Hi, we need a battery-powered single-channel pipette for labs that fill plates and tubes all day. Their people get sore thumbs from hand-driven ones. It should draw 5 to 120 µL, set in steps of 0.2 µL or finer, with a full stroke in under 2 seconds and the last drop blown out. It has to pass ISO 8655. The thumb does everything, including setting any volume quickly, and never presses harder than 4 N. Used tips come off at about 20 N, tight ones at 40 N, and that must not be thumb work. People push it into tips with up to 30 N. It should hang from the forefinger when the grip relaxes, and take 30 N there.

It uses standard 200 µL tips: the fitting is 4.75 mm across its end and widens 0.07 mm per mm for 10 mm. The tips are 44.5 mm long, with a mouth of 5.2 mm inside and 6.5 mm outside, racked at 9 mm pitch. It charges at 5 V on our stand, whose two contacts touch it left and right, 38 mm apart, or from a micro-USB plug with a grip of up to 10.6 x 8.5 mm. Keep it under 240 mm long without the tip, under 130 g, and no more than 34 mm wide and 44 mm deep where the hand closes round it. The outside gets wiped with 70% ethanol. Whatever sample vapour can reach must come off with a screwdriver at most, and stand an autoclave at 121 °C for 20 minutes.

We plan on 20,000 a year, and it should leave the factory for 55 euros or less, electronics included. Processes and suppliers are up to you.

The designer's answer:

**What the brief comes down to**

Three demands pull against each other: fine steps, a quick stroke, and 40 N at the tip. I want one drive to do all three, because a second one costs money and mass. The thumb then only works switches and a light wheel.

Levels below count from the handle's lower face.

**Metering: piston, thread and gears**

1. *A 3.5 mm piston.* Its area is 9.62 mm², so 120 µL takes 12.5 mm. The spindle can rise 14 mm, which is 135 µL. A 5 mm piston needs only 6.1 mm, but at the same count one step is 0.196 µL, with nothing left inside the 0.2. A 2.5 mm piston needs 24.4 mm, which takes 2.4 s at this drive's speed.

2. *An M3 x 0.5 spindle that slides in a turning nut.* A cross pin in two chassis slots stops the spindle from turning. An 11-tooth pinion drives a 55-tooth gear on the nut. At 6200 rpm the piston moves 6200 / 5 x 0.5 / 60 = 10.3 mm/s, or 1.2 s for the full stroke.

3. *A plain brushed motor with a notched disc.* The cost aim decides this against a motor with a built-in encoder. Ten notches and a two-channel optical fork give 0.5 / 50 = 0.01 mm per count, or 0.096 µL, so volumes can be set in steps of 0.1. A small solenoid presses a rubber pad on the disc to stop the motor on its count. A second fork sees the spindle's top and gives home.

4. *A spring under the spindle's shoulder.* It is meant to push up with 2.6 to 6.2 N, more than the seal's estimated drag of 1.6 N. The thread then stays on one flank and a reversal loses no motion there; the play between the gears costs less than 0.01 µL.

**Getting the tip off without the thumb**

5. *The same spindle ejects.* A hand lever would put 20 to 40 N on the thumb, against the 4 N allowed. Instead, the piston goes 2.5 mm below home to blow out. Further down, the cross pin meets a slide that carries the ejector collar. The collar travels 10.5 mm: 6.5 to reach the tip and 4 to strip it.

6. *Force.* The motor gives 6.4 N mm at 3.7 V / 3.3 Ω, or 5.7 N mm per ampere. At a limit of 0.8 A: 5.7 x 0.8 x 5 x 2π / 0.5 x 0.25 (greased thread) x 0.9 (gears) = 65 N. Springs and seal take about 12 N, so 53 N reach the tip. Without the gears the spindle would give about 14 N, too little for an ordinary tip. The 350 mAh cell sees 2.3 C, within its 3 C.

**Fitting it into a fist**

7. *The motor stands behind the spindle, 9.9 mm off.* In line, it would have to start above the spindle's highest point, at 63.5 instead of 43. That adds 20.5 mm, uses up the whole length limit and takes the cell's place. At the side, the brake cup would reach 17.6 mm from the middle. With a 2.2 mm wall and the tip kept central, the handle would be 40 mm wide. Behind, it stays at 30.

8. *The cell lies above the spindle's travel*, in a flame-retardant tray that walls it off from board and spindle.

9. *Two shells trap the drive.* The chassis has two ears that the shells grip, so a push on the tip goes into the handle there and not through screws.

**One thumb, three jobs**

10. *A self-centring wheel sets the volume.* There are 1,150 steps of 0.1 µL between 5 and 120, too many for up and down keys alone. A light spring centres the wheel. After 10° a stronger one joins in, and lugs stop it at 25°. A Hall sensor reads the angle, which sets the rate of change.

11. *The button sits in the wheel's middle.* The thumb need not move between setting and drawing. Three soft keys and a ridged eject key lie below, on the front.

12. *A hook on the top body* reaches about 22 mm behind the handle, over the forefinger.

**The end that meets vapour**

13. *PVDF cone, seal retainer, locking ring and porous filter plug, PP collar, stainless 316 piston, EPDM O-ring.* All suit 121 °C. The PC-ABS handle does not, so the liquid end comes apart at three threads: collar, ring and piston. The piston has a screwdriver slot in its free end. The cone is also the cylinder.

14. *The O-ring stays still and the piston slides through it.* Its 1.5 mm cord sits in a gap of 1.3 mm, a squeeze of 13%.

**How the pieces are made**

- Shells, top body, window (PC), keys, key bar, button, stem, brake cup, cell tray: injection moulded, mostly PC-ABS. 20,000 a year pays for tools. They ask for draft and even walls.
- Chassis and motor plate: moulded in glass-filled PA6, which costs less per piece than a machined frame. The chassis needs a slide in the tool for each pin slot.
- Gear, brake disc and wheel in acetal, pinion and ejector slide in PA6: moulded.
- Collar and locking ring: moulded on unscrewing cores. Cone: moulded along its axis, so no parting line crosses the sealing taper. Seal retainer: moulded, with slides that free its bead.
- Nut and contacts: turned brass, the contacts gold-plated. Spindle: turned stainless 303. Piston: turned, slotted, then ground, because the seal runs on it.
- Guide pin: cold-headed, thread-rolled, nickel-plated.
- Springs: coiled or bent from stainless wire. Cushions and brake pad: die-cut.
- Two circuit boards; their chips, Hall sensor and sockets are not drawn in the program.
- Bought: motor, solenoid, cell, display, switches, optical forks, two 5 x 9 x 3 bearings, magnets, O-ring, cross pin, shim, push-on ring, screws, filter.

**Order of assembly**

1. Press the gear on the nut, bond on both bearings, run the greased spindle in.
2. Drop piston spring and nut group into the chassis; press the cross pin in through a slot.
3. Fit home fork, motor, pinion, disc, cup, brake and counting fork to the motor plate; screw it to the chassis. Add slide, ejector spring and guide pin.
4. Build the top body: springs, wheel with magnets, shim, ring, stem, button, top board, contacts.
5. Fill the front shell: window, eject key, key bar, soft keys, main board, cell in its tray.
6. Plug the leads, lay in the drive, set on the top body, close with the rear shell and four screws.
7. Screw in the piston, then add cone with seal and retainer, ring, collar and filter.
8. Leak-test, and calibrate by weighing.

**Check against the brief**

- Range and step: met; 135 µL available, 0.096 µL per count.
- Full stroke under 2 s: 1.2 s at the motor's no-load speed, a little longer under load; to be timed.
- All day on one charge: not shown. Display and forks alone draw 41 mA, which empties 350 mAh in 8.5 h; the forks must sleep between strokes, and the charge and wear per stroke be worked out.
- ISO 8655 and blowing out the last drop: to be tested.
- Thumb at most 4 N: about 3.2 N at the button, 2.9 N at a key, 26 N mm / 11.25 mm = 2.3 N at the wheel; to be measured. Whether any volume comes up quickly enough is to be tested with users.
- Ejection at 20 and 40 N: 53 N calculated; to be tested. It rests on a greased thread, and a dry one gives less: 40 N needs an efficiency of 0.2, so a greasing interval has to be set.
- 30 N into a tip: met for a straight push, with 2.3 MPa in the cone's end (13 mm²) and 1.9 MPa on the chassis ears (16 mm²), against some 50 MPa for PVDF and PC-ABS; a tilted push is to be tested.
- 30 N at the forefinger: not yet shown. It is about 12 MPa where the hook leaves the flange, but 30 x 26 = 780 N mm, over twice the moment there, bends the top body at its well and contact grooves. That stress has to be worked out, and the floor thickened if need be. Tilting about the front rim puts 38 N on each screw tab, or about 11 MPa beside its hole.
- Length: met, 218 mm, or 220 over the filter that stands out of the cone.
- Grip: met, 30 wide and 39 deep.
- Mass: 100 g aimed at, about 113 g estimated from the pieces; to be weighed.
- Tips and racks: the taper is as given and the collar's end is 7.9 mm across; met, as collar and next tip take 3.95 + 3.25 = 7.2 mm of the 9 mm pitch. Stand: met at 38 mm over the contacts if the stand's own are sprung, which is to be asked; the 5 V charging circuit isn't drawn yet. USB: met for a plug whose grip is up to 21 mm long; the recess is 11.6 x 9.2, but the hook's end curves down into the way of a longer grip. The length of the buyer's plug is still open; a longer one needs a shorter hook.
- Coming off with a screwdriver at most: met for collar, ring, cone and piston, and for the filter plug, which comes off inside the cone and stays there in the autoclave. It is of porous PVDF, which melts at about 170 °C, 49 above the autoclave's 121. Polyethylene melts at about 130, only 9 above, and such a plug would have to be drawn out with forceps first. The PVDF plug costs more, and its air flow and its hold in the cone after autoclaving are to be tested.
- Autoclave and ethanol: materials chosen for them; to be tested.
- 55 euros: not costed; pieces, tools and assembly must be priced before release. One brushed motor for all motions, the moulded disc and the moulded frame serve it.

Trade-offs I accept: the collar runs 6.5 mm idle before it touches the tip. Piston and seal need fresh grease after each autoclaving. The cone is slender, so a sideways push bends it until it leans on the collar, 0.16 mm away at the collar's mouth.

design.py (build123d, millimetres) builds the pieces and their assembly, and ends with product, the parts list, where each made piece names the folder of its shop programs. Part 1 of 2:

FILE: design.py
"""Single-channel electronic pipette, 5 to 120 microlitres."""
import functools
import math

from build123d import *


CUT = Mode.SUBTRACT
LOW = (Align.CENTER, Align.CENTER, Align.MIN)
DRAFT = 0.6
HANDLE = 143  # the handle's lower face above the tip's end; most levels below count from this face, those of top body, wheel and button from TOP

# Handle
TOP, WALL, PANE, GAP, COLLAR_HOLE = 100, 2.2, 1.1, 0.15, 20.5
LIP, LIP_FROM = 1.2, 13
ROWS = [  # level, half width, then depth and fullness in front of the seam and behind it
    (-1, 11.9, (14.5, 3), (17.6, 2.8)), (14, 12.2, (16, 3.4), (18.3, 2.8)), (29, 13, (17.3, 3.8), (19, 2.8)), (44, 14.1, (18.2, 4), (19.8, 2.8)),
    (58, 14.9, (18.6, 4), (20.4, 2.8)), (71, 14.8, (18.6, 4), (20.5, 2.8)), (81, 14.4, (18.4, 4), (20.4, 2.8)), (89, 14.1, (18.2, 3.8), (20.3, 2.8)),
    (94, 14.4, (18.4, 3.4), (20.5, 2.8)), (97.5, 15.4, (19.2, 3), (21.2, 2.7)), (101, 17.6, (20.8, 2.5), (22.8, 2.5))]
SHIELD = [(0, 16), (2.1, 16.8), (4.1, 19.3), (7.2, 26.8), (9.7, 38), (11.5, 50.5), (12, 61), (11.1, 74.3), (8.7, 85), (6.3, 90.4), (3.6, 94.2), (1.8, 95.6), (0, 96)]
KEYS_FROM, KEYS_TO, KEYS_SAG, KEY_SPLIT, KEY_PITCH = 74.4, 84.3, 0.9, (4, 3.2), 6.8
SOFT_Z, EJECT_Z, PIP_PITCH, PIP_Z, RIDGE_Z, RIDGE_PITCH = 79, 90, 7.2, 77.8, 88.6, 1.6
DECK_Y, KEY_PLAY, SWITCH_TRAVEL, SWITCH_H = -15, 0.3, 0.25, 2.5
KEY_TRAVEL = KEY_PLAY + SWITCH_TRAVEL
CUSHION, CUSHION_Z, PAD_R = (14, 2.6, 2.8), (75.6, 82.6, 93.7), 1
KEY_BAR, KEY_BAR_Z, KEY_FOOT = (18.4, 2.8, 1), 86.8, (7.4, 1.6)
SADDLE_Z, TAB_Z = 19.5, 94.5
CASE_SCREWS = [(s * x, z) for s in (-1, 1) for x, z in ((9, SADDLE_Z), (10, TAB_Z))]
SCREW_D, PILOT_D, CLEAR_D, CASE_SEAT, TAB_T = 1.7, 1.4, 2, 3.2, 1.6
USB_Z, USB_FACE, USB_GRIP = 92.7, 19, (11.6, 9.2)  # micro-USB B, whose plug's grip is 10.6 x 8.5 at most

# Boards, display and cell
BOARD_Y, BOARD_T = -11.5, 1.2
BOARD_EDGE = [(7.5, 26), (9.4, 36), (9.4, 88), (7, 91), (7, 95)]
BOARD_SCREWS = [(0, 30), (0, 72.2)]
KEY_SWITCHES = [(-KEY_PITCH, SOFT_Z), (0, SOFT_Z), (KEY_PITCH, SOFT_Z), (0, EJECT_Z)]
TOP_BOARD_Z, TOP_BOARD_T = 94, 1
TOP_BOARD_EDGE = [(6.7, BOARD_Y + BOARD_T + 0.3), (6.7, 15), (5, 17.3)]  # its front edge backs the main board against the eject key
TOP_SCREWS = [(x, y) for y in (-3.5, 5.5) for x in (-4, 4)]
DISPLAY, DISPLAY_Z = (20, 1.5, 35), 52.5
CELL, CELL_Z, BAY_Y, BAY_WALL, BAY_FLOOR = (20, 8, 25), 77.7, -8.2, 1, 0.9
BAY_EARS, BAY_EAR_X, BAY_EAR_Y, BAY_EAR_T, GUARD_R, GUARD_Z = (69, 85), 12.3, -1.6, 1.6, 2.1, 52.5
CELL_PLUG, DRIVE_PLUG, SENSOR_PLUG, LINK_PLUG, DISPLAY_TAIL = (4.8, 59), (-4.4, 60), (3.4, 53.4), (0, 92.5), (-5, 33.5)
TOP_PLUG, CONTACT_PADS = (0, 1), [(-5, 10), (5, 10)]

# Top body, wheel and button
FLANGE, DOME = (16.9, 20.3, 22.3, 2.6), [(-0.3, 0), (1.1, 0.15), (2.1, 0.9), (2.8, 2.6), (3.1, 4.8)]
SPIGOT, SPIGOT_BORE = [(-1.3, 3.2), (0.2, 2.4)], 4.2  # heights and insets from the flange's edge
HOOK_FROM, HOOK_R, HOOK_T, HOOK_END = 26, 36, 2.6, 43
WELL_R, FLOOR, COLUMN_D, HUB_D, NECK_D, STEM_D, WEB_Z, WEB_T, HUB_TOP, SHIM_T, RING_T = 10, 1.5, 7.8, 6.8, 6, 4, 6.4, 1, 7.6, 0.2, 0.25
WHEEL_D, WHEEL_FROM, WHEEL_TO, NOTCHES, BUTTON_D, BUTTON_TOP, DISH_R = 22.5, 3.3, 9.5, 12, 17, 12.5, 40
CEILING, SKIRT_Z, SPRING_SEAT = BUTTON_TOP - 1.4, WEB_Z + 2.2, HUB_TOP + SHIM_T + RING_T
NECK_TOP = CEILING - KEY_TRAVEL - 0.1  # takes the thumb's load off the switch
FINE, SWING, LEG_ANGLE, LUG_ANGLE = 10, 25, 22, 20  # degrees
COIL_R, LEG_BEND, LEG_R, SHOULDER_R, GUIDE_R, LUG_R = 4.5, 1, 9.3, 6, 8.2, 10.85
LIGHT, STRONG = (0.5, 3, 0.55), (0.7, 2, 0.75)  # wire, whole turns, pitch
MAGNET_R, MAGNET_Z = 7.5, FLOOR + 0.2  # opposite poles down; the well's floor shuts them in
MAGNETS = [(MAGNET_R * math.sin(math.radians(a)), -MAGNET_R * math.cos(math.radians(a))) for a in (-16, 16)]
CONTACT_X, CONTACT_Y, CONTACT_D, CONTACT_HEAD, CONTACT_ROUND = 16.8, 6, 2.4, 2.2, 1
CONTACT_NECK, CONTACT_GRIP, CONTACT_COLLAR = 1.4, 3.4, (2.1, 1)

# Drive; thread, gears and cross pin run in PTFE grease
PISTON_D, LEAD, SPINDLE_D, COUNTS = 3.5, 0.5, 3, 10  # one count is 0.1 microlitre
STROKE, RISE, BLOW_OUT, EJECT = 12.5, 14, 2.5, 10.5
MODULE, PINION_TEETH, GEAR_TEETH, SHIFT, BACKLASH, FACE = 0.3, 11, 55, 0.35, 0.06, 3
MOTOR_Y = MODULE * (PINION_TEETH + GEAR_TEETH) / 2
MOTOR_D, MOTOR_L, SHAFT_D, SHAFT_FLAT, MOTOR_SCREW_X = 13, 31, 1.5, 0.5, 4.5
BEARING_BORE, BEARING_D, BEARING_W, BEARING_FLOAT, JOURNAL_D, NUT_D, NUT_MIDDLE = 5, 9, 3, 0.2, 4.98, 6, 4
HEAD_Z, HEAD_D, HEAD_L, SHOULDER_D, SHOULDER_UP, SPINDLE_RELIEF, SPINDLE_L = 6.5, 5.2, 11, 6.6, 7.2, (2.3, 1.2), 43
PIN_D, PIN_HOLE, PIN_L, PIN_UP = 2, 1.98, 14, 9
NUT_Z, HOME_Z = HEAD_Z + HEAD_L + RISE + 0.5, HEAD_Z + SPINDLE_L
NUT_L = 2 * BEARING_W + NUT_MIDDLE
GEAR_Z = NUT_Z + (NUT_L - FACE) / 2
PLATE_T, TRAY_Z, PLATE_Z, EAR_X, EAR_Y, REGISTER_R = 2, NUT_Z - 1, NUT_Z + NUT_L - 1, 11.3, 4, 8.87
POSTS = [(x, y) for y in (-7.1, 7.1) for x in (-8.1, 8.1)]
HOME_FORK, HOME_FORK_Y = (10, 4, 8), -6
MOTOR_Z = PLATE_Z + PLATE_T
MOTOR_END = MOTOR_Z + MOTOR_L
DISC_D, DISC_UP, CUP_DECK, CUP_WALL, FORK_X = 11.6, 2.5, 5.5, 1.2, 9.1
BRAKE_R, BRAKE_PAD, BRAKE_TRAVEL, SOLENOID_D, SOLENOID_L = 3.2, (2.4, 2.4, 1), 0.5, 7, 10
PAD_UP = DISC_UP + 1 + BRAKE_TRAVEL
SLIDE_Z, SLIDE_D, SLIDE_THREAD, LUG_T = 0.5, 16, 10, 1.5
SLIDE_TOP, LUG_Z = HEAD_Z + PIN_UP - PIN_D / 2 - BLOW_OUT, TRAY_Z - LUG_T
GUIDE_Y, GUIDE_D, GUIDE_THREAD, GUIDE_GRIP, GUIDE_RUN_OUT, SPRING_L = 12.6, 2.8, 2, 4, 0.6, 18.5
GUIDE_L = SPRING_L + LUG_T
GUIDE_HEAD, GUIDE_SLOT = [(0, -1.4), (2, -1.4), (2.3, -1.1), (2.3, 0)], (0.6, 0.7)
NOSE_Z, NOSE_D, NOSE_BORE, NOSE_LIP, NOSE_THREAD = -14.5, 11, 5.3, 1.4, 7

# Liquid end
STUD_D, STUD_PITCH, STUD_L, STUD_RELIEF, SEAT_D = 2.5, 0.45, 4.6, (1.9, 1.6), 4.1
PISTON_L, PISTON_LEAD_IN, PISTON_SLOT = 47, (0.6, 2), (1, 0.8)
PISTON_Z, STUD_HOLE = HEAD_Z + (SEAT_D - PISTON_D) / 2, STUD_L + 1.1
FLANGE_D, RETAINER_T, RETAINER_NOSE, BEAD, BEAD_DOWN, CONE_FLANGE, CONE_NECK = 9.5, 1, 5.4, 0.15, 4.2, 1.5, 8.3
SEAL_CORD, SEAL_BORE, SEAL_ROOM = 1.5, 6.1, 2.1  # the greased ring is squeezed 13% and fills 67% of its groove
CONE_Z, CONE_END, CONE_TAPER, TAPER_L = -105.5, 4.75, 0.07, 10  # tip cone 200
CONE_L = NOSE_Z - RETAINER_T - CONE_Z
CHANNEL_MEET, CYLINDER_END, FILTER_D, FILTER_SEAT = 26, 51, 2.5, 4
RING_D, RING_LIP = 13.4, 1.3
RING_Z = CONE_Z + CONE_L - CONE_FLANGE - RING_LIP
RING_L = SLIDE_Z - EJECT - RING_Z
COLLAR_Z, COLLAR_END, COLLAR_BORE, COLLAR_WAIST, COLLAR_D = -92, 7.9, 5.9, (5.4, 62.5), 20
COLLAR_BULB = [(7.2, 69), (8.9, 76.5), (9.7, 84.5), (COLLAR_D / 2 - 0.1, 92)]
COLLAR_L = SLIDE_Z + SLIDE_THREAD - COLLAR_Z
TIP_L, TIP_BORE, TIP_FILTER_Z = 44.5, 5.2, 28.5  # mouth of tip 200


def thread(male, d, pitch, z0, z1, x=0, y=0):
    return {"male": male, "d": d, "pitch": pitch, "from": [x, y, z0], "to": [x, y, z1]}


NOSE_MALE, RING_FEMALE = thread(True, NOSE_D, 1, 0, NOSE_THREAD), thread(False, NOSE_D, 1, RING_LIP, RING_L)
SLIDE_MALE, COLLAR_FEMALE = thread(True, SLIDE_D, 1, 0, SLIDE_THREAD), thread(False, SLIDE_D, 1, COLLAR_L - SLIDE_THREAD - 0.5, COLLAR_L)


def turned(*points):
    """A round body about Z from its outline as (radius, height)."""
    with BuildPart() as part:
        with BuildSketch(Plane.XZ):
            Polygon(*points, align=None)
        revolve(axis=Axis.Z)
    return part.part


def tube(d, bore, z0, z1):
    return turned((bore / 2, z0), (d / 2, z0), (d / 2, z1), (bore / 2, z1))


def block(xs, ys, zs):
    (x0, x1), (y0, y1), (z0, z1) = sorted(xs), sorted(ys), sorted(zs)
    return Solid.make_box(x1 - x0, y1 - y0, z1 - z0, Plane((x0, y0, z0)))


def polar(r, degrees):
    return r * math.cos(math.radians(degrees)), r * math.sin(math.radians(degrees))


def sector(r0, r1, middle, half):
    with BuildSketch() as sketch:
        with BuildLine():
            inner, outer = (CenterArc((0, 0), r, middle - half, 2 * half) for r in (r0, r1))
            Line(inner @ 0, outer @ 0)
            Line(inner @ 1, outer @ 1)
        make_face()
    return sketch.sketch


def both_sides(half):
    return [*half, *((-x, y) for x, y in reversed(half) if x)]


def across(y):
    """The upright plane at y; it faces the front."""
    return Plane.XZ.offset(-y)


def outline(z, half, deep, n, side, past=0):
    """Half of the handle's section; it leans in from the seam, for draft."""
    lean, points = math.tan(math.radians(1.5)), []
    for k in range(17):
        c, s = polar(1, 180 * k / 16)
        r = (abs(c) ** n + abs(s) ** n) ** (-1 / n)
        depth = (deep + past) * r * s
        points.append(Vector((half - lean * depth) * r * c, side * (depth - past), z))
    step = (points[1] - points[0]).length
    return Edge.make_spline(points, [Vector(-lean, way * side) * step for way in (1, -1)], parameters=list(range(17)), scale=False)


@functools.cache
def body(side, wall=0, past=0):
    """The front (-1) or rear (1) half of the handle, less a wall, reaching past the seam."""
    edges = [outline(z, half - wall, halves[side > 0][0] - wall, halves[side > 0][1], side, past) for z, half, *halves in ROWS]
    return Solid.make_loft([Wire([e, Edge.make_line(e @ 1, e @ 0)]) for e in edges])


def ends(low, high):
    """The room between two levels, which close in away from the seam, for draft."""
    fall = 30 * math.tan(math.radians(DRAFT))
    with BuildPart() as part:
        with BuildSketch(Plane.YZ):
            Polygon(*both_sides([(0, low), (30, low + fall), (30, high - fall), (0, high)]), align=None)
        extrude(amount=30, both=True)
    return part.part


@functools.cache
def panel(name, gap=0):
    """One field of the shield on the front, less a gap: "window", all "keys", or the "eject", "middle" or "right" key."""
    wide, middle, long = max(SHIELD)[0], (SHIELD[0][1] + SHIELD[-1][1]) / 2, (SHIELD[-1][1] - SHIELD[0][1]) / 2
    arch, aside = KEYS_TO + (gap if name == "eject" else -gap), gap if name == "right" else -gap
    with BuildSketch() as upper:
        with BuildLine():
            arc = ThreePointArc((-9, arch + KEYS_SAG), (0, arch), (9, arch + KEYS_SAG))
            Polyline(arc @ 1, (9, TOP), (-9, TOP), arc @ 0)
        make_face()
    with BuildSketch() as field:
        with BuildLine():
            Spline(*both_sides([(x - gap * x / wide, z - gap * (z - middle) / long) for x, z in SHIELD]), periodic=True)
        make_face()
        if name == "window":
            Rectangle(40, 2 * (KEYS_FROM - gap), mode=Mode.INTERSECT)
        else:
            Rectangle(40, 2 * (KEYS_FROM + gap), mode=CUT)
        if name in ("eject", "middle", "right"):
            add(upper.sketch, mode=Mode.INTERSECT if name == "eject" else CUT)
        if name in ("middle", "right"):
            Polygon(*both_sides([(KEY_SPLIT[0] + aside, KEYS_FROM), (KEY_SPLIT[1] + aside, KEYS_TO + KEYS_SAG)]), align=None, mode=Mode.INTERSECT if name == "middle" else CUT)
        if name == "right":
            split(bisect_by=Plane.YZ)
    return field.sketch


def tube_r(z):
    return NOSE_D / 2 + (z - NOSE_Z - NOSE_THREAD) * math.tan(math.radians(DRAFT))


def outside(side):
    with BuildPart() as part:
        add(body(side))
        add(ends(0, TOP), mode=Mode.INTERSECT)
        fillet(max(part.faces().sort_by(Axis.Z)[0].edges(), key=lambda edge: edge.length), 0.7)
    return part.part


def shell_room(side):
    """The hollow of a shell, less its screw bosses, saddle and the pads that grip drive and cell tray."""
    with BuildPart() as room:
        add(body(side, WALL, 2))
        add(ends(WALL, TOP + 5), mode=Mode.INTERSECT)
        with BuildSketch(across(-2.5 * side)):
            for x, z in CASE_SCREWS:
                with Locations((x + math.copysign(3, x), z)):
                    SlotCenterToCenter(6, 5.4 if side > 0 else 3.6)
            with Locations((-10, SADDLE_Z), (10, SADDLE_Z)):
                Rectangle(12, 1)
            for x, levels in ((EAR_X + 2, (TRAY_Z + PLATE_T / 2, PLATE_Z + PLATE_T / 2)), (BAY_EAR_X + 2.25, BAY_EARS)):
                with Locations(*((s * x, z) for s in (-1, 1) for z in levels)):
                    Rectangle(6, PLATE_T + 2.2)
        extrude(amount=25, dir=(0, side, 0), taper=-DRAFT, mode=CUT)
    return room.part


def drive_seats(side):
    """What a shell leaves free for the collar, the chassis tube and the ears of its tray and of the motor plate."""
    with BuildPart() as part:
        add(tube(COLLAR_HOLE, 0, -1, SLIDE_Z + SLIDE_THREAD + 2))
        add(turned((0, SADDLE_Z - 1.5), *((tube_r(z), z) for z in (SADDLE_Z - 1.5, SADDLE_Z + 1.5)), (0, SADDLE_Z + 1.5)))
        with BuildSketch(across(side * EAR_Y)):
            for z, play in ((TRAY_Z, -0.04), (PLATE_Z, 0.3)):
                with Locations((0, z + PLATE_T / 2)):
                    Rectangle(2 * EAR_X, PLATE_T + play)
        extrude(amount=2 * EAR_Y, dir=(0, -side, 0), taper=-DRAFT)
    return part.part


def make_front_shell():
    with BuildPart() as room:
        add(shell_room(-1))
        add([block((-12, 12), (DECK_Y, -25), (KEYS_FROM - 3.5, EJECT_Z + 2)), block((-1.5, 1.5), (DECK_Y, -25), (EJECT_Z, TOP - 2.5))], mode=CUT)
        with BuildSketch(across(BOARD_Y)):
            with Locations(*BOARD_SCREWS):
                Circle(1.9)
        extrude(amount=8, taper=-DRAFT, mode=CUT)
    with BuildPart() as recess:
        extrude(across(-10) * panel("window"), amount=15, dir=(0, -1, 0))
        add(body(-1, PANE), mode=CUT)
    with BuildPart() as part:
        add(outside(-1))
        add(body(1, PANE + 0.05, 1) & block((-20, 20), (-1, LIP), (LIP_FROM, TOP - 0.3)))  # lip
        add([room.part, recess.part, drive_seats(-1)], mode=CUT)
        add(block((-tube_r(SADDLE_Z), tube_r(SADDLE_Z)), (0, 2), (SADDLE_Z - 1.5, SADDLE_Z + 1.5)), mode=CUT)
        with BuildSketch(across(BOARD_Y - DISPLAY[1] - 0.2)):  # room for the display's corners
            with Locations((0, DISPLAY_Z)):
                Rectangle(DISPLAY[0] + 0.3, DISPLAY[2] + 0.3)
        extrude(amount=-8, taper=-DRAFT, mode=CUT)
        add(block((-12.2, 12.2), (LIP - TAB_T, 2), (TAB_Z - 2.6, TOP)), mode=CUT)  # room for the top body's tabs
        with BuildSketch(across(DECK_Y)):  # room for the keys' tabs
            Polygon(*both_sides([(10.7, SOFT_Z + 1.7), (10.7, SOFT_Z + 4.3), (9.3, KEYS_TO + 3), (8.1, EJECT_Z + 1.3)]), align=None)
        extrude(amount=-6, mode=CUT)
        with BuildSketch(across(DECK_Y - KEY_BAR[2])):  # seat for the key bar
            with Locations((0, KEY_BAR_Z)):
                Rectangle(KEY_BAR[0] + 0.2, KEY_BAR[1] + 0.2)
        extrude(amount=-6, mode=CUT)
        add([block((-BAY_EAR_X - 0.05, BAY_EAR_X + 0.05), (BAY_EAR_Y, 2), (z - BAY_EAR_T / 2 - 0.05, z + BAY_EAR_T / 2 + 0.05)) for z in BAY_EARS], mode=CUT)  # slots for the cell tray
        with BuildSketch(across(-10)):  # openings for keys and display
            add(panel("keys"))
            with Locations((0, DISPLAY_Z + 1)):
                RectangleRounded(DISPLAY[0] - 2, DISPLAY[2] - 4, 1)
        extrude(amount=15, mode=CUT)
        for y, places in ((BOARD_Y, BOARD_SCREWS), (LIP, CASE_SCREWS)):
            with BuildSketch(across(y)):
                with Locations(*places):
                    Circle(PILOT_D / 2)
            extrude(amount=7, taper=DRAFT, mode=CUT)
    return part.part


def make_rear_shell():
    wide, high = USB_GRIP[0] / 2 + 1, USB_GRIP[1] / 2 + 0.9
    with BuildPart() as room:
        add(shell_room(1))
        add(block((-wide, wide), (USB_FACE - 0.9, 25), (USB_Z - high, USB_Z + high)), mode=CUT)  # backs the plug's recess
    with BuildPart() as part:
        add(outside(1))
        add(body(1, PANE, 1) & block((-20, 20), (-1, LIP), (LIP_FROM - 0.2, TOP + 1)), mode=CUT)  # rebate
        add([room.part, drive_seats(1)], mode=CUT)
        with BuildSketch(across(0)):
            with Locations(*CASE_SCREWS):
                Circle(CLEAR_D / 2)
            with Locations((0, USB_Z)):
                RectangleRounded(8.6, 3.6, 0.8)
        extrude(amount=-25, mode=CUT)
        with BuildSketch(across(CASE_SEAT)):
            with Locations(*CASE_SCREWS):
                Circle(1.7)
        extrude(amount=-20, taper=-DRAFT, mode=CUT)
        with BuildSketch(across(USB_FACE)):  # room for the plug's grip
            with Locations((0, USB_Z)):
                RectangleRounded(*USB_GRIP, 1)
        extrude(amount=-5, taper=-3, mode=CUT)
    return part.part


def make_window():
    with BuildPart() as part:
        extrude(across(-10) * panel("window", GAP), amount=15, dir=(0, -1, 0))
        add(body(-1), mode=Mode.INTERSECT)
        add(body(-1, PANE), mode=CUT)
    return part.part


def key(name, switch, back, beams, marks, mark):
    """A cap flush with the shell; its beams end as tabs behind shell and key bar, all round the switch, which they press after some free play."""
    x, z = KEY_SWITCHES[switch]
    with BuildPart() as raised:
        with BuildSketch(across(back - 0.5)):
            with Locations(*marks):
                SlotOverall(*mark)
        extrude(amount=6)
        add(body(-1, -0.45), mode=Mode.INTERSECT)
    with BuildPart() as roots:
        add([block(xs, (back, DECK_Y), zs) for xs, zs in beams])
        extrude(across(DECK_Y) * panel(name, GAP), amount=3, dir=(0, -1, 0), mode=Mode.INTERSECT)
    with BuildPart() as part:
        extrude(across(back) * panel(name, GAP), amount=8, dir=(0, -1, 0))
        add(body(-1), mode=Mode.INTERSECT)
        add([raised.part, roots.part, *(block(xs, (DECK_Y, BOARD_Y - SWITCH_H), zs) for xs, zs in beams)])
        add(block((x - 2.6, x + 2.6), (BOARD_Y - SWITCH_H - KEY_PLAY, BOARD_Y), (z - 2.6, z + 2.6)), mode=CUT)
    return part.part


def make_middle_key():
    beams = [((-1, 1), (KEYS_FROM + 0.2, KEY_BAR_Z + 1.2)), ((-6, 6), (KEY_BAR_Z + 0.1, KEY_BAR_Z + 1.2)), ((-3.4, 3.4), (KEYS_FROM + 0.2, KEYS_FROM + 1.4)),
             *(((s * 2.3, s * 3.4), (KEYS_FROM - 1.4, KEYS_FROM + 1.4)) for s in (-1, 1))]
    return key("middle", 1, DECK_Y - 0.9, beams, [(0, PIP_Z)], (2, 1.3))


@functools.cache
def make_right_key():
    beams = [((KEY_PITCH - 1, KEY_PITCH + 1), (KEYS_FROM, SOFT_Z + 4)), ((4.3, 8.7), (KEYS_FROM - 1.4, KEYS_FROM + 1.4)), ((3.8, 10.4), (SOFT_Z + 2, SOFT_Z + 4)),
             ((3.8, 5.3), (SOFT_Z + 2, KEY_BAR_Z - 0.4))]
    return key("right", 2, DECK_Y - 0.5, beams, [(PIP_PITCH, PIP_Z)], (2, 1.3))


def make_left_key():
    return make_right_key().mirror(Plane.YZ)


def make_eject_key():
    beams = [((-7.9, 7.9), (EJECT_Z - 1, EJECT_Z + 1)), ((-0.8, 0.8), (EJECT_Z, TOP - 2.8))]
    return key("eject", 3, DECK_Y - KEY_BAR[2] - 0.8, beams, [(0, RIDGE_Z + k * RIDGE_PITCH) for k in (-1, 0, 1)], (4.5, 0.7))


def make_key_bar():
    """Spans the opening behind the eject key and bears the soft keys' upper tabs; its feet stand on the board."""
    with BuildPart() as part:
        Box(*KEY_BAR, align=LOW)
        with BuildSketch(Plane.XY.offset(KEY_BAR[2])):
            with GridLocations(2 * KEY_FOOT[0], 0, 2, 1):
                Rectangle(KEY_FOOT[1], KEY_BAR[1])
        extrude(amount=BOARD_Y - DECK_Y, taper=DRAFT)
    return part.part


def hook_side(low, high):
    """The finger hook's side view between two heights over the top body's underside."""
    with BuildSketch(Plane.YZ) as sketch:
        with BuildLine():
            under, over = (CenterArc((HOOK_FROM, -HOOK_R), HOOK_R + h, 90, -40) for h in (low, high))
            Polyline(under @ 0, (WELL_R + 2, low), (WELL_R + 2, high), over @ 0)
            Line(under @ 1, over @ 1)
        make_face()
    return sketch.sketch


def flange(rows):
    """A body of the flange's outline through rows of (height, inset)."""
    half, front, rear, n = FLANGE
    return Solid.make_loft([Wire([outline(z, half - inset, front - inset, n, -1), outline(z, half - inset, rear - inset, n, 1)]) for z, inset in rows])


def make_top_body():
    with BuildPart() as hook:
        with BuildSketch(Plane.XY.offset(-8)):
            with BuildLine():
                Spline(*both_sides([(13, WELL_R + 2), (10.5, 24), (8.5, 35), (5.5, HOOK_END - 1.5), (0, HOOK_END)]))
                Line((13, WELL_R + 2), (-13, WELL_R + 2))
            make_face()
        extrude(amount=12, dir=(0, 0, 1))
        extrude(hook_side(0, HOOK_T), amount=20, both=True, mode=Mode.INTERSECT)
        fillet([e for e in hook.edges() if e.geom_type == GeomType.BSPLINE and abs((e @ 0.5 - Vector((e @ 0.5).X, min((e @ 0.5).Y, HOOK_FROM), -HOOK_R)).length - HOOK_R - HOOK_T) < 0.01], 1.4)
    with BuildPart() as part:
        add(flange(DOME))
        add(ends(-5, 0), mode=CUT)  # it sits all round on the shells' drafted rims
        add(flange(SPIGOT) - flange([(z, SPIGOT_BORE) for z in (-2, 1)]))
        add(hook.part)
        add(tube(2 * WELL_R, 0, FLOOR, 5), mode=CUT)
        add(turned((0, FLOOR), (COLUMN_D / 2 + 0.06, FLOOR), (COLUMN_D / 2, WEB_Z), (HUB_D / 2, WEB_Z), (HUB_D / 2, HUB_TOP), (NECK_D / 2, HUB_TOP), (NECK_D / 2, NECK_TOP - 0.4),
                   (NECK_D / 2 - 0.15, NECK_TOP), (0, NECK_TOP)))  # column, with shoulders for wheel and shim
        with BuildSketch(Plane.XY.offset(FLOOR)):  # spring shoulders
            for middle, (wire, *_) in ((0, LIGHT), (180, STRONG)):
                add(sector(SHOULDER_R, SHOULDER_R + 1.6, middle, LEG_ANGLE - math.degrees(math.asin(wire / 2 / SHOULDER_R))))
        extrude(amount=WEB_Z - FLOOR - 0.3, dir=(0, 0, 1), taper=DRAFT)
        with BuildSketch(Plane.XY.offset(FLOOR)):  # slots whose ends stop the wheel
            add([sector(WELL_R - 1, LUG_R + 0.2, middle, LUG_ANGLE + SWING) for middle in (90, 270)])
        extrude(amount=2, dir=(0, 0, 1), mode=CUT)
        with BuildSketch():  # bosses for the top board
            with Locations(*TOP_SCREWS):
                Circle(1.8)
        extrude(amount=TOP_BOARD_Z + TOP_BOARD_T - TOP, taper=DRAFT)
        with BuildSketch(Plane.XY.offset(TOP_BOARD_Z + TOP_BOARD_T - TOP)):
            with Locations(*TOP_SCREWS):
                Circle(PILOT_D / 2)
        extrude(amount=5.5, taper=DRAFT, mode=CUT)
        for x, z in CASE_SCREWS[1::2]:  # tabs for the upper case screws
            with BuildSketch():
                with Locations((x - math.copysign(0.2, x), LIP - TAB_T / 2)):
                    Rectangle(4.4, TAB_T + 0.1)
            extrude(amount=z - TOP - 2.3, taper=DRAFT)
            with Locations((x, LIP - TAB_T / 2, z - TOP)):
                Cylinder(CLEAR_D / 2, 2 * TAB_T, rotation=(90, 0, 0), mode=CUT)
        add([tube(STEM_D + 3, 0, -1, 0), turned((0, 0), (STEM_D / 2 + 0.23, 0), (STEM_D / 2 + 0.13, NECK_TOP), (0, NECK_TOP))], mode=CUT)
        for s in (-1, 1):  # groove and pocket for a contact
            inner = CONTACT_X - CONTACT_GRIP
            add(block((s * inner, s * 20), (CONTACT_Y - CONTACT_NECK / 2, CONTACT_Y + CONTACT_NECK / 2), (-2, CONTACT_NECK)), mode=CUT)
            add(block((s * (inner - 2), s * inner), (CONTACT_Y - 1.2, CONTACT_Y + 1.2), (-2, CONTACT_NECK + 0.4)), mode=CUT)
    return part.part


def make_wheel():
    r, inside = WHEEL_D / 2, WELL_R - 0.3
    with BuildPart() as part:
        with BuildSketch(Plane.XZ) as section:
            Polygon((inside, WHEEL_FROM), (r, WHEEL_FROM), (r - 0.2, WHEEL_TO), (BUTTON_D / 2 + 0.25, WHEEL_TO), (BUTTON_D / 2 + 0.2, WEB_Z + WEB_T),
                    (HUB_D / 2 + 0.1, WEB_Z + WEB_T), (HUB_D / 2 + 0.1, WEB_Z), (inside - 0.05, WEB_Z), align=None)
            fillet(section.vertices().group_by(Axis.Y)[-1].sort_by(Axis.X)[-1], 2)
        revolve(axis=Axis.Z)
        with BuildSketch(Plane.XY.offset(WEB_Z)):  # spring guides and the magnets' post
            for middle, (wire, *_), free in ((0, LIGHT, 0), (180, STRONG, FINE)):
                add(sector(GUIDE_R, inside + 0.1, middle, LEG_ANGLE - free - math.degrees(math.asin(wire / 2 / GUIDE_R))))
            add(sector(5.2, inside + 0.1, 270, 33))
        extrude(amount=WEB_Z - MAGNET_Z, dir=(0, 0, -1), taper=DRAFT)
        with BuildSketch(Plane.XY.offset(WHEEL_FROM)):  # stop lugs
            add([sector(inside, LUG_R, middle, LUG_ANGLE) for middle in (90, 270)])
        extrude(amount=WHEEL_FROM - MAGNET_Z, dir=(0, 0, -1))
        with BuildSketch(Plane.XY.offset(MAGNET_Z)):  # each magnet is gripped by three flats, which spare the wall
            with Locations(*MAGNETS):
                Circle(1.53)
                RegularPolygon(1.45, 3, major_radius=False, rotation=270, mode=Mode.INTERSECT)
        extrude(amount=2, mode=CUT)
        with Locations(*MAGNETS):
            add(turned((0, 0), (1.12, 0), (1.05, WEB_Z), (0, WEB_Z)), mode=CUT)
        with PolarLocations(0, NOTCHES):
            add(notch(r), mode=CUT)
    return part.part


def notch(r):
    with BuildPart() as part:
        with BuildSketch(Plane.XZ):
            Polygon((r + 0.1, WHEEL_TO - 3.8), (r + 0.1, WHEEL_TO + 0.2), (r - 1.7, WHEEL_TO + 0.2), (r - 0.7, WHEEL_TO - 1.6), align=None)
        extrude(amount=0.4, both=True)
    return part.part


def make_button():
    r = BUTTON_D / 2
    with BuildPart() as part:
        with BuildSketch(Plane.XZ) as section:
            Polygon((0, BUTTON_TOP), (0, CEILING), (0.95, CEILING), (1, 4), (STEM_D / 2 - 0.04, 4), (STEM_D / 2 + 0.04, CEILING), (r - 2.2, CEILING), (r - 1.2, CEILING - 1),
                    (r - 1.15, SKIRT_Z), (r, SKIRT_Z), (r - 0.1, BUTTON_TOP), align=None)
            fillet(section.vertices().group_by(Axis.Y)[-1].sort_by(Axis.X)[-1], 2.4)
            with Locations((0, BUTTON_TOP - 0.4 + DISH_R)):
                Circle(DISH_R, mode=CUT)
        revolve(axis=Axis.Z)
    return part.part


def make_stem():
    nose = TOP_BOARD_Z + TOP_BOARD_T + SWITCH_H + KEY_PLAY - TOP
    return turned((0, nose), (1.2, nose), (1.3, -1), (3, -1), (3, 0), (STEM_D / 2, 0), (STEM_D / 2 - 0.5, 4), (0.95, 4), (0.92, 6.7), (0.7, 7), (0, 7))


def coil(turns):
    """Of a centring spring: degrees from a leg to the start of the coil, degrees wound, and the radius where the leg ends."""
    lead_in = math.asin(LEG_BEND / (COIL_R + LEG_BEND))
    return math.degrees(lead_in), 360 * turns + 2 * (LEG_ANGLE - math.degrees(lead_in)), (COIL_R + LEG_BEND) * math.cos(lead_in)


def centring_spring(wire, turns, pitch):
    """Its legs cross and point outward, so that spreading them winds it up."""
    lead_in, wound, root = coil(turns)
    high = pitch * wound / 360
    with BuildPart() as part:
        add(tube(2 * COIL_R + wire, 2 * COIL_R - wire, -wire / 2, high + wire / 2))
        for s, z in ((-1, 0.01), (1, high - 0.01)):
            with BuildLine():
                leg = Line((*polar(LEG_R, s * LEG_ANGLE), z), (*polar(root, s * LEG_ANGLE), z))
                TangentArc(leg @ 1, (*polar(COIL_R + 0.1, s * (LEG_ANGLE - lead_in / 2)), z), tangent=leg % 1)
            with BuildSketch(leg ^ 0):
                Circle(wire / 2)
            sweep()
    return part.part


def make_light_spring():
    return centring_spring(*LIGHT)


def make_strong_spring():
    return centring_spring(*STRONG)


def make_button_spring():
    return tube(9.2, 8.5, 0, CEILING - SPRING_SEAT)


def make_contact():
    r, neck, collar, end = CONTACT_D / 2, CONTACT_NECK / 2, CONTACT_COLLAR[0] / 2, -CONTACT_GRIP - CONTACT_COLLAR[1]
    with BuildPart() as part:
        add(turned((0, end), (collar, end), (collar, -CONTACT_GRIP), (neck, -CONTACT_GRIP), (neck, 0), (r, 0), (r, CONTACT_HEAD), (0, CONTACT_HEAD)))
        fillet(part.edges().group_by(Axis.Z)[-1], CONTACT_ROUND)
    return part.part


def board(edge, holes, thick):
    with BuildPart() as part:
        with BuildSketch():
            Polygon(*both_sides(edge), align=None)
            with Locations(*holes):
                Circle(CLEAR_D / 2, mode=CUT)
        extrude(amount=thick)
    return part.part


def make_main_board():
    return board(BOARD_EDGE, BOARD_SCREWS, BOARD_T)


def make_top_board():
    return board(TOP_BOARD_EDGE, TOP_SCREWS, TOP_BOARD_T)


def die_cut(wide, long, thick):
    with BuildPart() as part:
        with BuildSketch():
            RectangleRounded(wide, long, PAD_R)
        extrude(amount=thick)
    return part.part


def make_key_cushion():
    """Holds the keys out against their tabs."""
    return die_cut(*CUSHION)


def make_brake_pad():
    return die_cut(*BRAKE_PAD)


def make_cell_tray():
    """Walls the cell off from board and drive, and lifts out with it. The channel under it keeps the leads off the spindle."""
    wide, long = CELL[0] + 0.3, CELL[2] + 0.4
    low = CELL_Z - long / 2 - BAY_WALL
    with BuildPart() as part:
        with BuildSketch(across(BAY_Y)):
            with Locations((0, CELL_Z)):
                RectangleRounded(wide + 2 * BAY_WALL, long + 2 * BAY_WALL, BAY_WALL + 0.3)
        extrude(amount=BAY_Y - LIP, taper=DRAFT)
        add([block((-BAY_EAR_X, BAY_EAR_X), (BAY_EAR_Y, LIP), (z - BAY_EAR_T / 2, z + BAY_EAR_T / 2)) for z in BAY_EARS])
        with BuildSketch(across(-GUARD_R - 1)):
            with Locations((0, GUARD_Z)):
                Rectangle(2 * (GUARD_R + BAY_WALL), low + BAY_WALL - GUARD_Z, align=LOW[1:])
        extrude(amount=-2 * (GUARD_R + 1), taper=DRAFT)
        with BuildSketch(across(-GUARD_R)):
            with Locations((0, GUARD_Z - 1)):
                Rectangle(2 * GUARD_R, low + 1 - GUARD_Z, align=LOW[1:])
        extrude(amount=-8, taper=-DRAFT, mode=CUT)
        with BuildSketch(across(BAY_Y + BAY_FLOOR)):
            with Locations((0, CELL_Z)):
                RectangleRounded(wide, long, 0.3)
        extrude(amount=-12, taper=-DRAFT, mode=CUT)
        with BuildSketch(across(BAY_Y + 3)):  # way out for the cell's leads
            with Locations((CELL_PLUG[0] + 1.2, low)):
                Rectangle(3.6, 4)
        extrude(amount=-8, taper=-DRAFT, mode=CUT)
    return part.part


def deck_outline():
    """The outline, with its two ears, that the chassis tray and the motor plate share."""
    with BuildSketch() as sketch:
        Polygon(*both_sides([(4.3, -7.4), (5.9, -9), (10, -9), (10, 8.9), (4.5, 15.6)]), align=None)
        fillet(sketch.vertices(), 1.9)
        Rectangle(2 * EAR_X, 2 * EAR_Y)
    return sketch.sketch


def pin_slot(side):
    """One of the cross pin's slots in the chassis; its ends stop the stroke both ways."""
    half, middle = PIN_D / 2 + 0.075, HEAD_Z + PIN_UP - NOSE_Z
    return block((-half, half), (3 * side, 40 * side), (middle - PIN_D / 2 - BLOW_OUT - EJECT, middle + PIN_D / 2 + RISE))


def make_chassis(tapped=True):
    """Built on its nose, whose lip seats the piston spring; the guide pin's hole is cored small, then drilled and tapped."""
    tray, seat, top = TRAY_Z - NOSE_Z, NUT_Z - BEARING_FLOAT - NOSE_Z, NUT_Z + BEARING_W - NOSE_Z
    hub, bore = BEARING_D / 2 + 1.4, SHOULDER_D / 2 + 0.2
    with BuildPart() as part:
        add(turned((0, 0), (NOSE_D / 2 - 0.5, 0), (NOSE_D / 2, 0.5), (NOSE_D / 2, NOSE_THREAD), (tube_r(TRAY_Z), tray), (hub, tray + 1), (hub, top), (0, top)))
        extrude(Pos(Z=tray) * deck_outline(), amount=PLATE_T)
        with BuildSketch(Plane.XY.offset(tray + PLATE_T)):  # register for the motor plate, boss for the guide pin
            add([sector(REGISTER_R - 1.3, REGISTER_R, middle, 52) for middle in (0, 180)])
            with Locations((0, GUIDE_Y)):
                Circle(2.4)
        extrude(amount=top - tray - PLATE_T, dir=(0, 0, 1))
        add(turned((0, 0), (NOSE_BORE / 2, 0), (NOSE_BORE / 2, NOSE_LIP), (bore, NOSE_LIP), (bore + 0.42, seat), (BEARING_D / 2, seat), (BEARING_D / 2, top), (0, top)), mode=CUT)
        add([pin_slot(-1), pin_slot(1)], mode=CUT)
        with Locations(*POSTS):
            add(tube(CLEAR_D, 0, tray, tray + PLATE_T), mode=CUT)
        with Locations((0, GUIDE_Y)):
            add([tube(GUIDE_THREAD if tapped else 1.2, 0, tray, top), tube(GUIDE_THREAD + 0.1, 0, tray, tray + GUIDE_RUN_OUT)], mode=CUT)
    return part.part


def make_motor_plate():
    """Stands on four posts round the thrust bearing; the walls between them centre it on the chassis."""
    tall, (wide, thick, long) = PLATE_Z - TRAY_Z - PLATE_T, HOME_FORK
    ledge = HOME_Z - thick / 2 - PLATE_Z
    with BuildPart() as part:
        extrude(deck_outline(), amount=PLATE_T)
        add(tube(BEARING_D + 2.6, 0, 1 - BEARING_W, 0))
        with BuildSketch():
            with Locations(*POSTS):
                Circle(1.85)
        extrude(amount=-tall, taper=DRAFT)
        with BuildSketch():
            add([sector(REGISTER_R - 0.07, REGISTER_R + 1.1, middle, 41) for middle in (0, 180)])
        extrude(amount=tall, dir=(0, 0, -1), taper=DRAFT)
        with BuildSketch(Plane.XY.offset(PLATE_T)):  # seat for the home sensor
            with Locations((0, HOME_FORK_Y - 1.1)):
                Rectangle(wide + 2.2, long + 1.1, align=LOW[1:])
            with Locations((0, HOME_FORK_Y + 1)):
                Rectangle(wide - 1.8, long, align=LOW[1:], mode=CUT)
        extrude(amount=ledge + thick / 2 - PLATE_T, taper=DRAFT)
        add(block((-wide / 2 - 0.05, wide / 2 + 0.05), (HOME_FORK_Y - 0.05, HOME_FORK_Y + long), (ledge, ledge + thick)), mode=CUT)
        add([tube(BEARING_D, 0, -BEARING_W, 1), tube(BEARING_D - 1.2, 0, 0, PLATE_T)], mode=CUT)
        with BuildSketch():
            with Locations((0, MOTOR_Y)):
                Circle(2)
                with GridLocations(2 * MOTOR_SCREW_X, 0, 2, 1):
                    Circle(0.9)
        extrude(amount=PLATE_T, mode=CUT)
        with Locations(*POSTS):
            add(turned((0, -tall), (PILOT_D / 2 + 0.02, -tall), (PILOT_D / 2 - 0.07, PLATE_T), (0, PLATE_T)), mode=CUT)
    return part.part


def teeth(count, shift, backlash):
    """An involute wheel's outline, 20 degrees pressure angle."""
    pressure, pitch = math.radians(20), MODULE * count / 2
    base, root, tip = pitch * math.cos(pressure), pitch - MODULE * (1.25 - shift), pitch + MODULE * (1 + shift)
    thick = MODULE * (math.pi / 2 + 2 * shift * math.tan(pressure)) - backlash
    rolled = [math.acos(base / tip) * k / 4 for k in range(1, 5)]
    half = lambda a: math.degrees(thick / 2 / pitch + math.tan(pressure) - pressure - math.tan(a) + a)
    flank = [(root, half(0)), *((base / math.cos(a), half(a)) for a in rolled)]
    with BuildSketch() as sketch:
        Polygon(*(polar(r, 360 * k / count + s * a) for k in range(count) for s in (-1, 1) for r, a in flank[::-s]), align=None)
    return sketch.sketch


def flatted(d, z0, z1):
    """The motor's shaft, or a bore that suits it."""
    return tube(d, 0, z0, z1).cut(block((-2, 2), (SHAFT_FLAT + (d - SHAFT_D) / 2, 2), (z0, z1)))


def make_gear():
    """Its hub is pressed flush with the nut's lower shoulder."""
    hub = (FACE - NUT_MIDDLE) / 2
    with BuildPart() as part:
        extrude(teeth(GEAR_TEETH, -SHIFT, BACKLASH), amount=FACE)
        add(tube(NUT_D + 0.9, 0, hub, 0))
        add(tube(NUT_D - 0.08, 0, hub, FACE), mode=CUT)
    return part.part


def make_pinion():
    """The flat drives it; the chassis tray keeps it on the shaft and in mesh."""
    with BuildPart() as part:
        extrude(teeth(PINION_TEETH, SHIFT, 0), amount=FACE + 0.4)
        add(flatted(SHAFT_D - 0.04, 0, FACE + 0.4), mode=CUT)
    return part.part


def make_brake_disc():
    """The flat drives it; it is shut in between the shaft's shoulder and the cup. The brake pad bears inside the counting notches."""
    with BuildPart() as part:
        with BuildSketch():
            Circle(DISC_D / 2)
            with PolarLocations(DISC_D / 2, COUNTS):
                Rectangle(2.7, 1.6, mode=CUT)
        extrude(amount=1)
        add(tube(3.6, 0, 1, 2.5))
        add(flatted(SHAFT_D - 0.04, 0, 2.5), mode=CUT)
    return part.part


def fork_seat():
    with BuildPart() as part:
        with BuildSketch(Plane.XY.offset(0.5)):
            with Locations((FORK_X - 2.6, 0)):
                Rectangle(6, 4.1)
        extrude(amount=CUP_DECK + CUP_WALL, taper=-DRAFT)
    return part.part


def make_brake_cup():
    """Built on the motor's rear face."""
    r, socket, deck = MOTOR_D / 2 + 0.04, SOLENOID_D / 2 + 0.04, CUP_DECK + CUP_WALL
    with BuildPart() as part:
        add(turned((r + 0.04, -2.5), (r + CUP_WALL - 0.12, -2.5), (r + CUP_WALL, CUP_DECK), (r + CUP_WALL - 0.03, deck), (0, deck), (0, CUP_DECK), (r - 0.47, CUP_DECK), (r - 0.4, 0), (r, 0)))
        with Locations((-BRAKE_R, 0)):
            add(turned((0, CUP_DECK), (socket + CUP_WALL, CUP_DECK), (socket + CUP_WALL - 0.1, deck + 2.5), (0, deck + 2.5)))
            add([turned((0, deck), (socket, deck), (socket + 0.05, deck + 3), (0, deck + 3)), tube(BRAKE_PAD[0] + 0.8, 0, CUP_DECK, deck)], mode=CUT)
        add(fork_seat(), mode=CUT)
        with BuildSketch(Plane.XY.offset(2)):  # way out for the motor's leads, away from the spindle
            with Locations((-r, 0)):
                Rectangle(4, 3.4)
        extrude(amount=-5, taper=-DRAFT, mode=CUT)
    return part.part


def make_nut():
    j, r, bore = JOURNAL_D / 2, NUT_D / 2, SPINDLE_D / 2
    return turned((bore + 0.3, 0), (j - 0.2, 0), (j, 0.2), (j, BEARING_W), (r, BEARING_W), (r, NUT_L - BEARING_W - 0.3), (r - 0.15, NUT_L - BEARING_W),
                  (j, NUT_L - BEARING_W), (j, NUT_L - 0.2), (j - 0.2, NUT_L), (bore, NUT_L), (bore, 0.3))


def make_spindle():
    """The piston screws into a cone in its head; the piston spring bears under its shoulder."""
    r, head, shoulder, stud, core, (neck_d, neck_l) = SPINDLE_D / 2, HEAD_D / 2, SHOULDER_D / 2, STUD_D / 2, (STUD_D - STUD_PITCH) / 2, SPINDLE_RELIEF
    with BuildPart() as part:
        add(turned((0, 0), (head - 0.2, 0), (head, 0.2), (head, SHOULDER_UP), (shoulder, SHOULDER_UP), (shoulder, HEAD_L), (neck_d / 2, HEAD_L), (neck_d / 2, HEAD_L + neck_l),
                   (r, HEAD_L + neck_l), (r, SPINDLE_L - 0.3), (r - 0.3, SPINDLE_L), (0, SPINDLE_L)))
        add(turned((0, 0), (SEAT_D / 2, 0), (stud, SEAT_D / 2 - stud), (stud, STUD_HOLE), (core, STUD_HOLE), (core, STUD_HOLE + 0.9), (0, STUD_HOLE + 1.5)), mode=CUT)
        with Locations((0, 0, PIN_UP)):
            Cylinder(PIN_HOLE / 2, SHOULDER_D + 1, rotation=(90, 0, 0), mode=CUT)
    return part.part


def make_piston_spring():
    """Outpulls the seal, so that the thread always bears on one flank and the nut on its upper bearing."""
    return tube(SHOULDER_D, SHOULDER_D - 1, 0, HEAD_Z + SHOULDER_UP - NOSE_Z - NOSE_LIP)


def make_slide():
    r, top, lug = SLIDE_D / 2, SLIDE_TOP - SLIDE_Z, LUG_Z - SLIDE_Z
    with BuildPart() as part:
        add(turned((tube_r(SLIDE_Z) + 0.12, 0), (r - 0.6, 0), (r, 0.6), (r, SLIDE_THREAD), (9.7, SLIDE_THREAD), (9.7, top), (tube_r(SLIDE_TOP) + 0.12, top)))
        with BuildSketch(Plane.XY.offset(SLIDE_THREAD)):  # finger; the rear shell's saddle backs it when the collar is screwed on
            Circle(9.65)
            Circle(7.35, mode=CUT)
            Rectangle(7.2, 10, align=(Align.CENTER, Align.MIN), mode=Mode.INTERSECT)
        extrude(amount=lug + LUG_T - SLIDE_THREAD, taper=DRAFT)
        with BuildSketch(Plane.XY.offset(lug)):
            with Locations((0, GUIDE_Y)):
                Circle(2.6)
                Rectangle(5.2, 4.4, align=(Align.CENTER, Align.MAX))
                Circle(GUIDE_D / 2 + 0.12, mode=CUT)
        extrude(amount=LUG_T)
    return part.part


def make_ejector_spring():
    return tube(4.2, 3.4, 0, SPRING_L)


def guide_pin_blank(end):
    """A shoulder screw whose end has the diameter given."""
    top = GUIDE_L + GUIDE_GRIP
    return [*GUIDE_HEAD, (GUIDE_D / 2, 0), (GUIDE_D / 2, GUIDE_L), (end / 2, GUIDE_L), (end / 2, top - 0.2), (end / 2 - 0.2, top), (0, top)]


def make_guide_pin():
    with BuildPart() as part:
        add(turned(*guide_pin_blank(GUIDE_THREAD)))
        with Locations((0, 0, GUIDE_HEAD[0][1])):
            Box(6, *GUIDE_SLOT, align=LOW, mode=CUT)
    return part.part


def make_piston():
    """Built on the cone that centres it in the spindle; the screwdriver's slot lies inside the lead-in, clear of the seal."""
    r, stud, (lead_r, lead_l), (relief_d, relief_l) = PISTON_D / 2, STUD_D / 2, PISTON_LEAD_IN, STUD_RELIEF
    with BuildPart() as part:
        add(turned((0, -PISTON_L), (r - lead_r, -PISTON_L), (r, lead_l - PISTON_L), (r, 0), (relief_d / 2, r - relief_d / 2), (relief_d / 2, relief_l), (stud, relief_l),
                   (stud, STUD_L - 0.3), (stud - 0.3, STUD_L), (0, STUD_L)))
        with Locations((0, 0, -PISTON_L)):
            Box(PISTON_D, *PISTON_SLOT, align=LOW, mode=CUT)
    return part.part


def make_retainer():
    """Four fingers snap into the cone and keep the seal there at service; a pull frees them."""
    bore, nose, bead, spigot = PISTON_D / 2 + 0.08, SEAL_BORE / 2 - 0.03, SEAL_BORE / 2 + BEAD, NOSE_BORE / 2 - 0.06
    with BuildPart() as part:
        add(turned((bore + 0.06, -RETAINER_NOSE), (nose - 0.1, -RETAINER_NOSE), (bead, -BEAD_DOWN - 0.3), (bead, -BEAD_DOWN), (nose, 0.2 - BEAD_DOWN), (nose, 0), (FLANGE_D / 2, 0),
                   (FLANGE_D / 2, RETAINER_T), (spigot, RETAINER_T), (spigot, RETAINER_T + 1.2), (bore + 0.3, RETAINER_T + 1.2), (bore, RETAINER_T)))
        with BuildSketch():
            Rectangle(8, 0.5)
            Rectangle(0.5, 8)
        extrude(amount=-RETAINER_NOSE, taper=-DRAFT, mode=CUT)
    return part.part


def make_cone():
    end, seat, flange = CONE_END / 2, CONE_L - RETAINER_NOSE - SEAL_ROOM, CONE_L - CONE_FLANGE
    bore, groove, catch = SEAL_BORE / 2, SEAL_BORE / 2 + BEAD + 0.03, CONE_L - BEAD_DOWN
    return turned((FILTER_D / 2, 0), (end - 0.1, 0), (end + CONE_TAPER * 0.1, 0.2), (end + CONE_TAPER * TAPER_L / 2, TAPER_L), (CONE_NECK / 2, flange), (FLANGE_D / 2, flange), (FLANGE_D / 2, CONE_L),
                  (bore + 0.25, CONE_L), (bore, CONE_L - 0.7), (bore, catch + 0.2), (groove, catch + 0.02), (groove, catch - 0.4), (bore, catch - 1),
                  (bore, seat), (2.15, seat), (1.85, CYLINDER_END), (1.5, CYLINDER_END - 0.5), (1.2, CHANNEL_MEET),
                  (0.85, CHANNEL_MEET), (FILTER_D / 2 - 0.15, FILTER_SEAT), (FILTER_D / 2 - 0.05, FILTER_SEAT), (FILTER_D / 2 - 0.05, 1.5))

def make_locking_ring():
    r = RING_D / 2
    with BuildPart() as part:
        add(turned((CONE_NECK / 2 + 0.1, 0), (r - 0.8, 0), (r - 0.1, 0.8), (r, RING_L), (NOSE_D / 2, RING_L), (NOSE_D / 2, RING_LIP), (CONE_NECK / 2 + 0.1, RING_LIP)))
        with BuildSketch(Plane.XY.offset(RING_L)):  # finger ribs
            with PolarLocations(r - 0.25, 12):
                Circle(0.7)
        extrude(amount=3 - RING_L, taper=1)
    return part.part


def make_collar():
    with BuildPart() as part:
        with BuildSketch(Plane.XZ):
            with BuildLine():
                Spline(COLLAR_WAIST, *COLLAR_BULB)
                Polyline(COLLAR_BULB[-1], (COLLAR_D / 2, COLLAR_L), (SLIDE_D / 2, COLLAR_L), (SLIDE_D / 2, COLLAR_L - SLIDE_THREAD - 0.5), (7.6, 78.5), *((r - 1.3, z) for r, z in (COLLAR_BULB[0], COLLAR_WAIST)),
                         (COLLAR_BORE / 2, 0), (COLLAR_END / 2 - 0.2, 0), (COLLAR_END / 2, 0.3), COLLAR_WAIST)
            make_face()
        revolve(axis=Axis.Z)
    return part.part


# Bought parts


def make_tip():
    top, bore = TIP_L, TIP_BORE / 2
    with BuildPart() as part:
        add(turned((0.22, 0), (0.5, 0), (1.9, 21), (2.35, TIP_FILTER_Z), (2.6, top - 10), (3, top - 1), (3.25, top - 1), (3.25, top), (bore, top), (bore - 5 * CONE_TAPER, top - 10), (2.05, TIP_FILTER_Z), (1.6, 21)))
        with PolarLocations(0, 6):
            add(block((2.6, 2.85), (-0.25, 0.25), (top - 11, top - 3)))
    return part.part


def make_screw(d, length, head, high, point):
    with BuildPart() as part:
        add(turned((0, -length), (0.2, -length), (d / 2, point - length), (d / 2, 0), (head / 2, 0), (head / 2, 0.6 * high), (0.35 * head, high), (0, high)))
        add([block((-0.8, 0.8), (-0.2, 0.2), (0.5, high)), block((-0.2, 0.2), (-0.8, 0.8), (0.5, high))], mode=CUT)
    return part.part


def make_motor():
    with BuildPart() as part:
        add([tube(MOTOR_D, SHAFT_D, 0, MOTOR_L), tube(3.96, SHAFT_D, -0.8, 0)])
        add([block((-5.1, -4.8), (y - 0.4, y + 0.4), (MOTOR_L, MOTOR_L + 1.5)) for y in (-1, 1)])
        with GridLocations(2 * MOTOR_SCREW_X, 0, 2, 1):
            add(tube(1.6, 0, 0, 3), mode=CUT)
    return part.part


def make_motor_shaft():
    return flatted(SHAFT_D, GEAR_Z - 0.2 - MOTOR_Z, MOTOR_L + DISC_UP + 2.5).fuse(tube(SHAFT_D, 0, GEAR_Z + FACE + 0.2 - MOTOR_Z, MOTOR_L + DISC_UP))


def make_solenoid_pin():
    foot, end = BRAKE_PAD[0] / 2, PAD_UP + BRAKE_PAD[2] - CUP_DECK - CUP_WALL
    return turned((0, end), (foot, end), (foot, end + 0.6), (0.7, end + 0.6), (0.7, 2), (1.5, 2), (1.5, 8), (0, 8))


def make_push_on_ring():
    r = NECK_D / 2 - 0.1
    return turned((4.1, 0), (5.5, 0), (5.5, RING_T), (4.2, RING_T), (r, 1.2), (r, 0.9))


def make_fork(wide, thick, high, gap, deep):
    with BuildPart() as part:
        Box(wide, thick, high, align=LOW)
        add(block((-gap / 2, gap / 2), (-thick, thick), (high - deep, high)), mode=CUT)
    return part.part


def make_switch():
    with BuildPart() as part:
        Box(4.2, 3.2, SWITCH_H - 0.6, align=LOW)
        add(tube(2.1, 0, 1.2 - SWITCH_TRAVEL, SWITCH_H), mode=CUT)
    return part.part


def at(z, x=0, y=0):
    return Pos(x, y, HANDLE + z)


def point(z, x=0, y=0):
    return [x, y, HANDLE + z]


if __name__ == "__main__":
    FORWARD, BACKWARD, DOWNWARD = Rot(X=90), Rot(X=-90), Rot(X=180)
    BOARD_BACK = BOARD_Y + BOARD_T
    LIGHT_Z, STRONG_Z = FLOOR + 2.7, FLOOR + STRONG[0] / 2
    switch, plunger = make_switch(), tube(2, 0, 1.2, SWITCH_H)
    switches = [*(at(z, x, BOARD_Y) * FORWARD * Rot(Z=90 * (z == SOFT_Z)) for x, z in KEY_SWITCHES), at(TOP_BOARD_Z + TOP_BOARD_T)]
    bearings = [at(NUT_Z), at(NUT_Z + NUT_L - BEARING_W)]
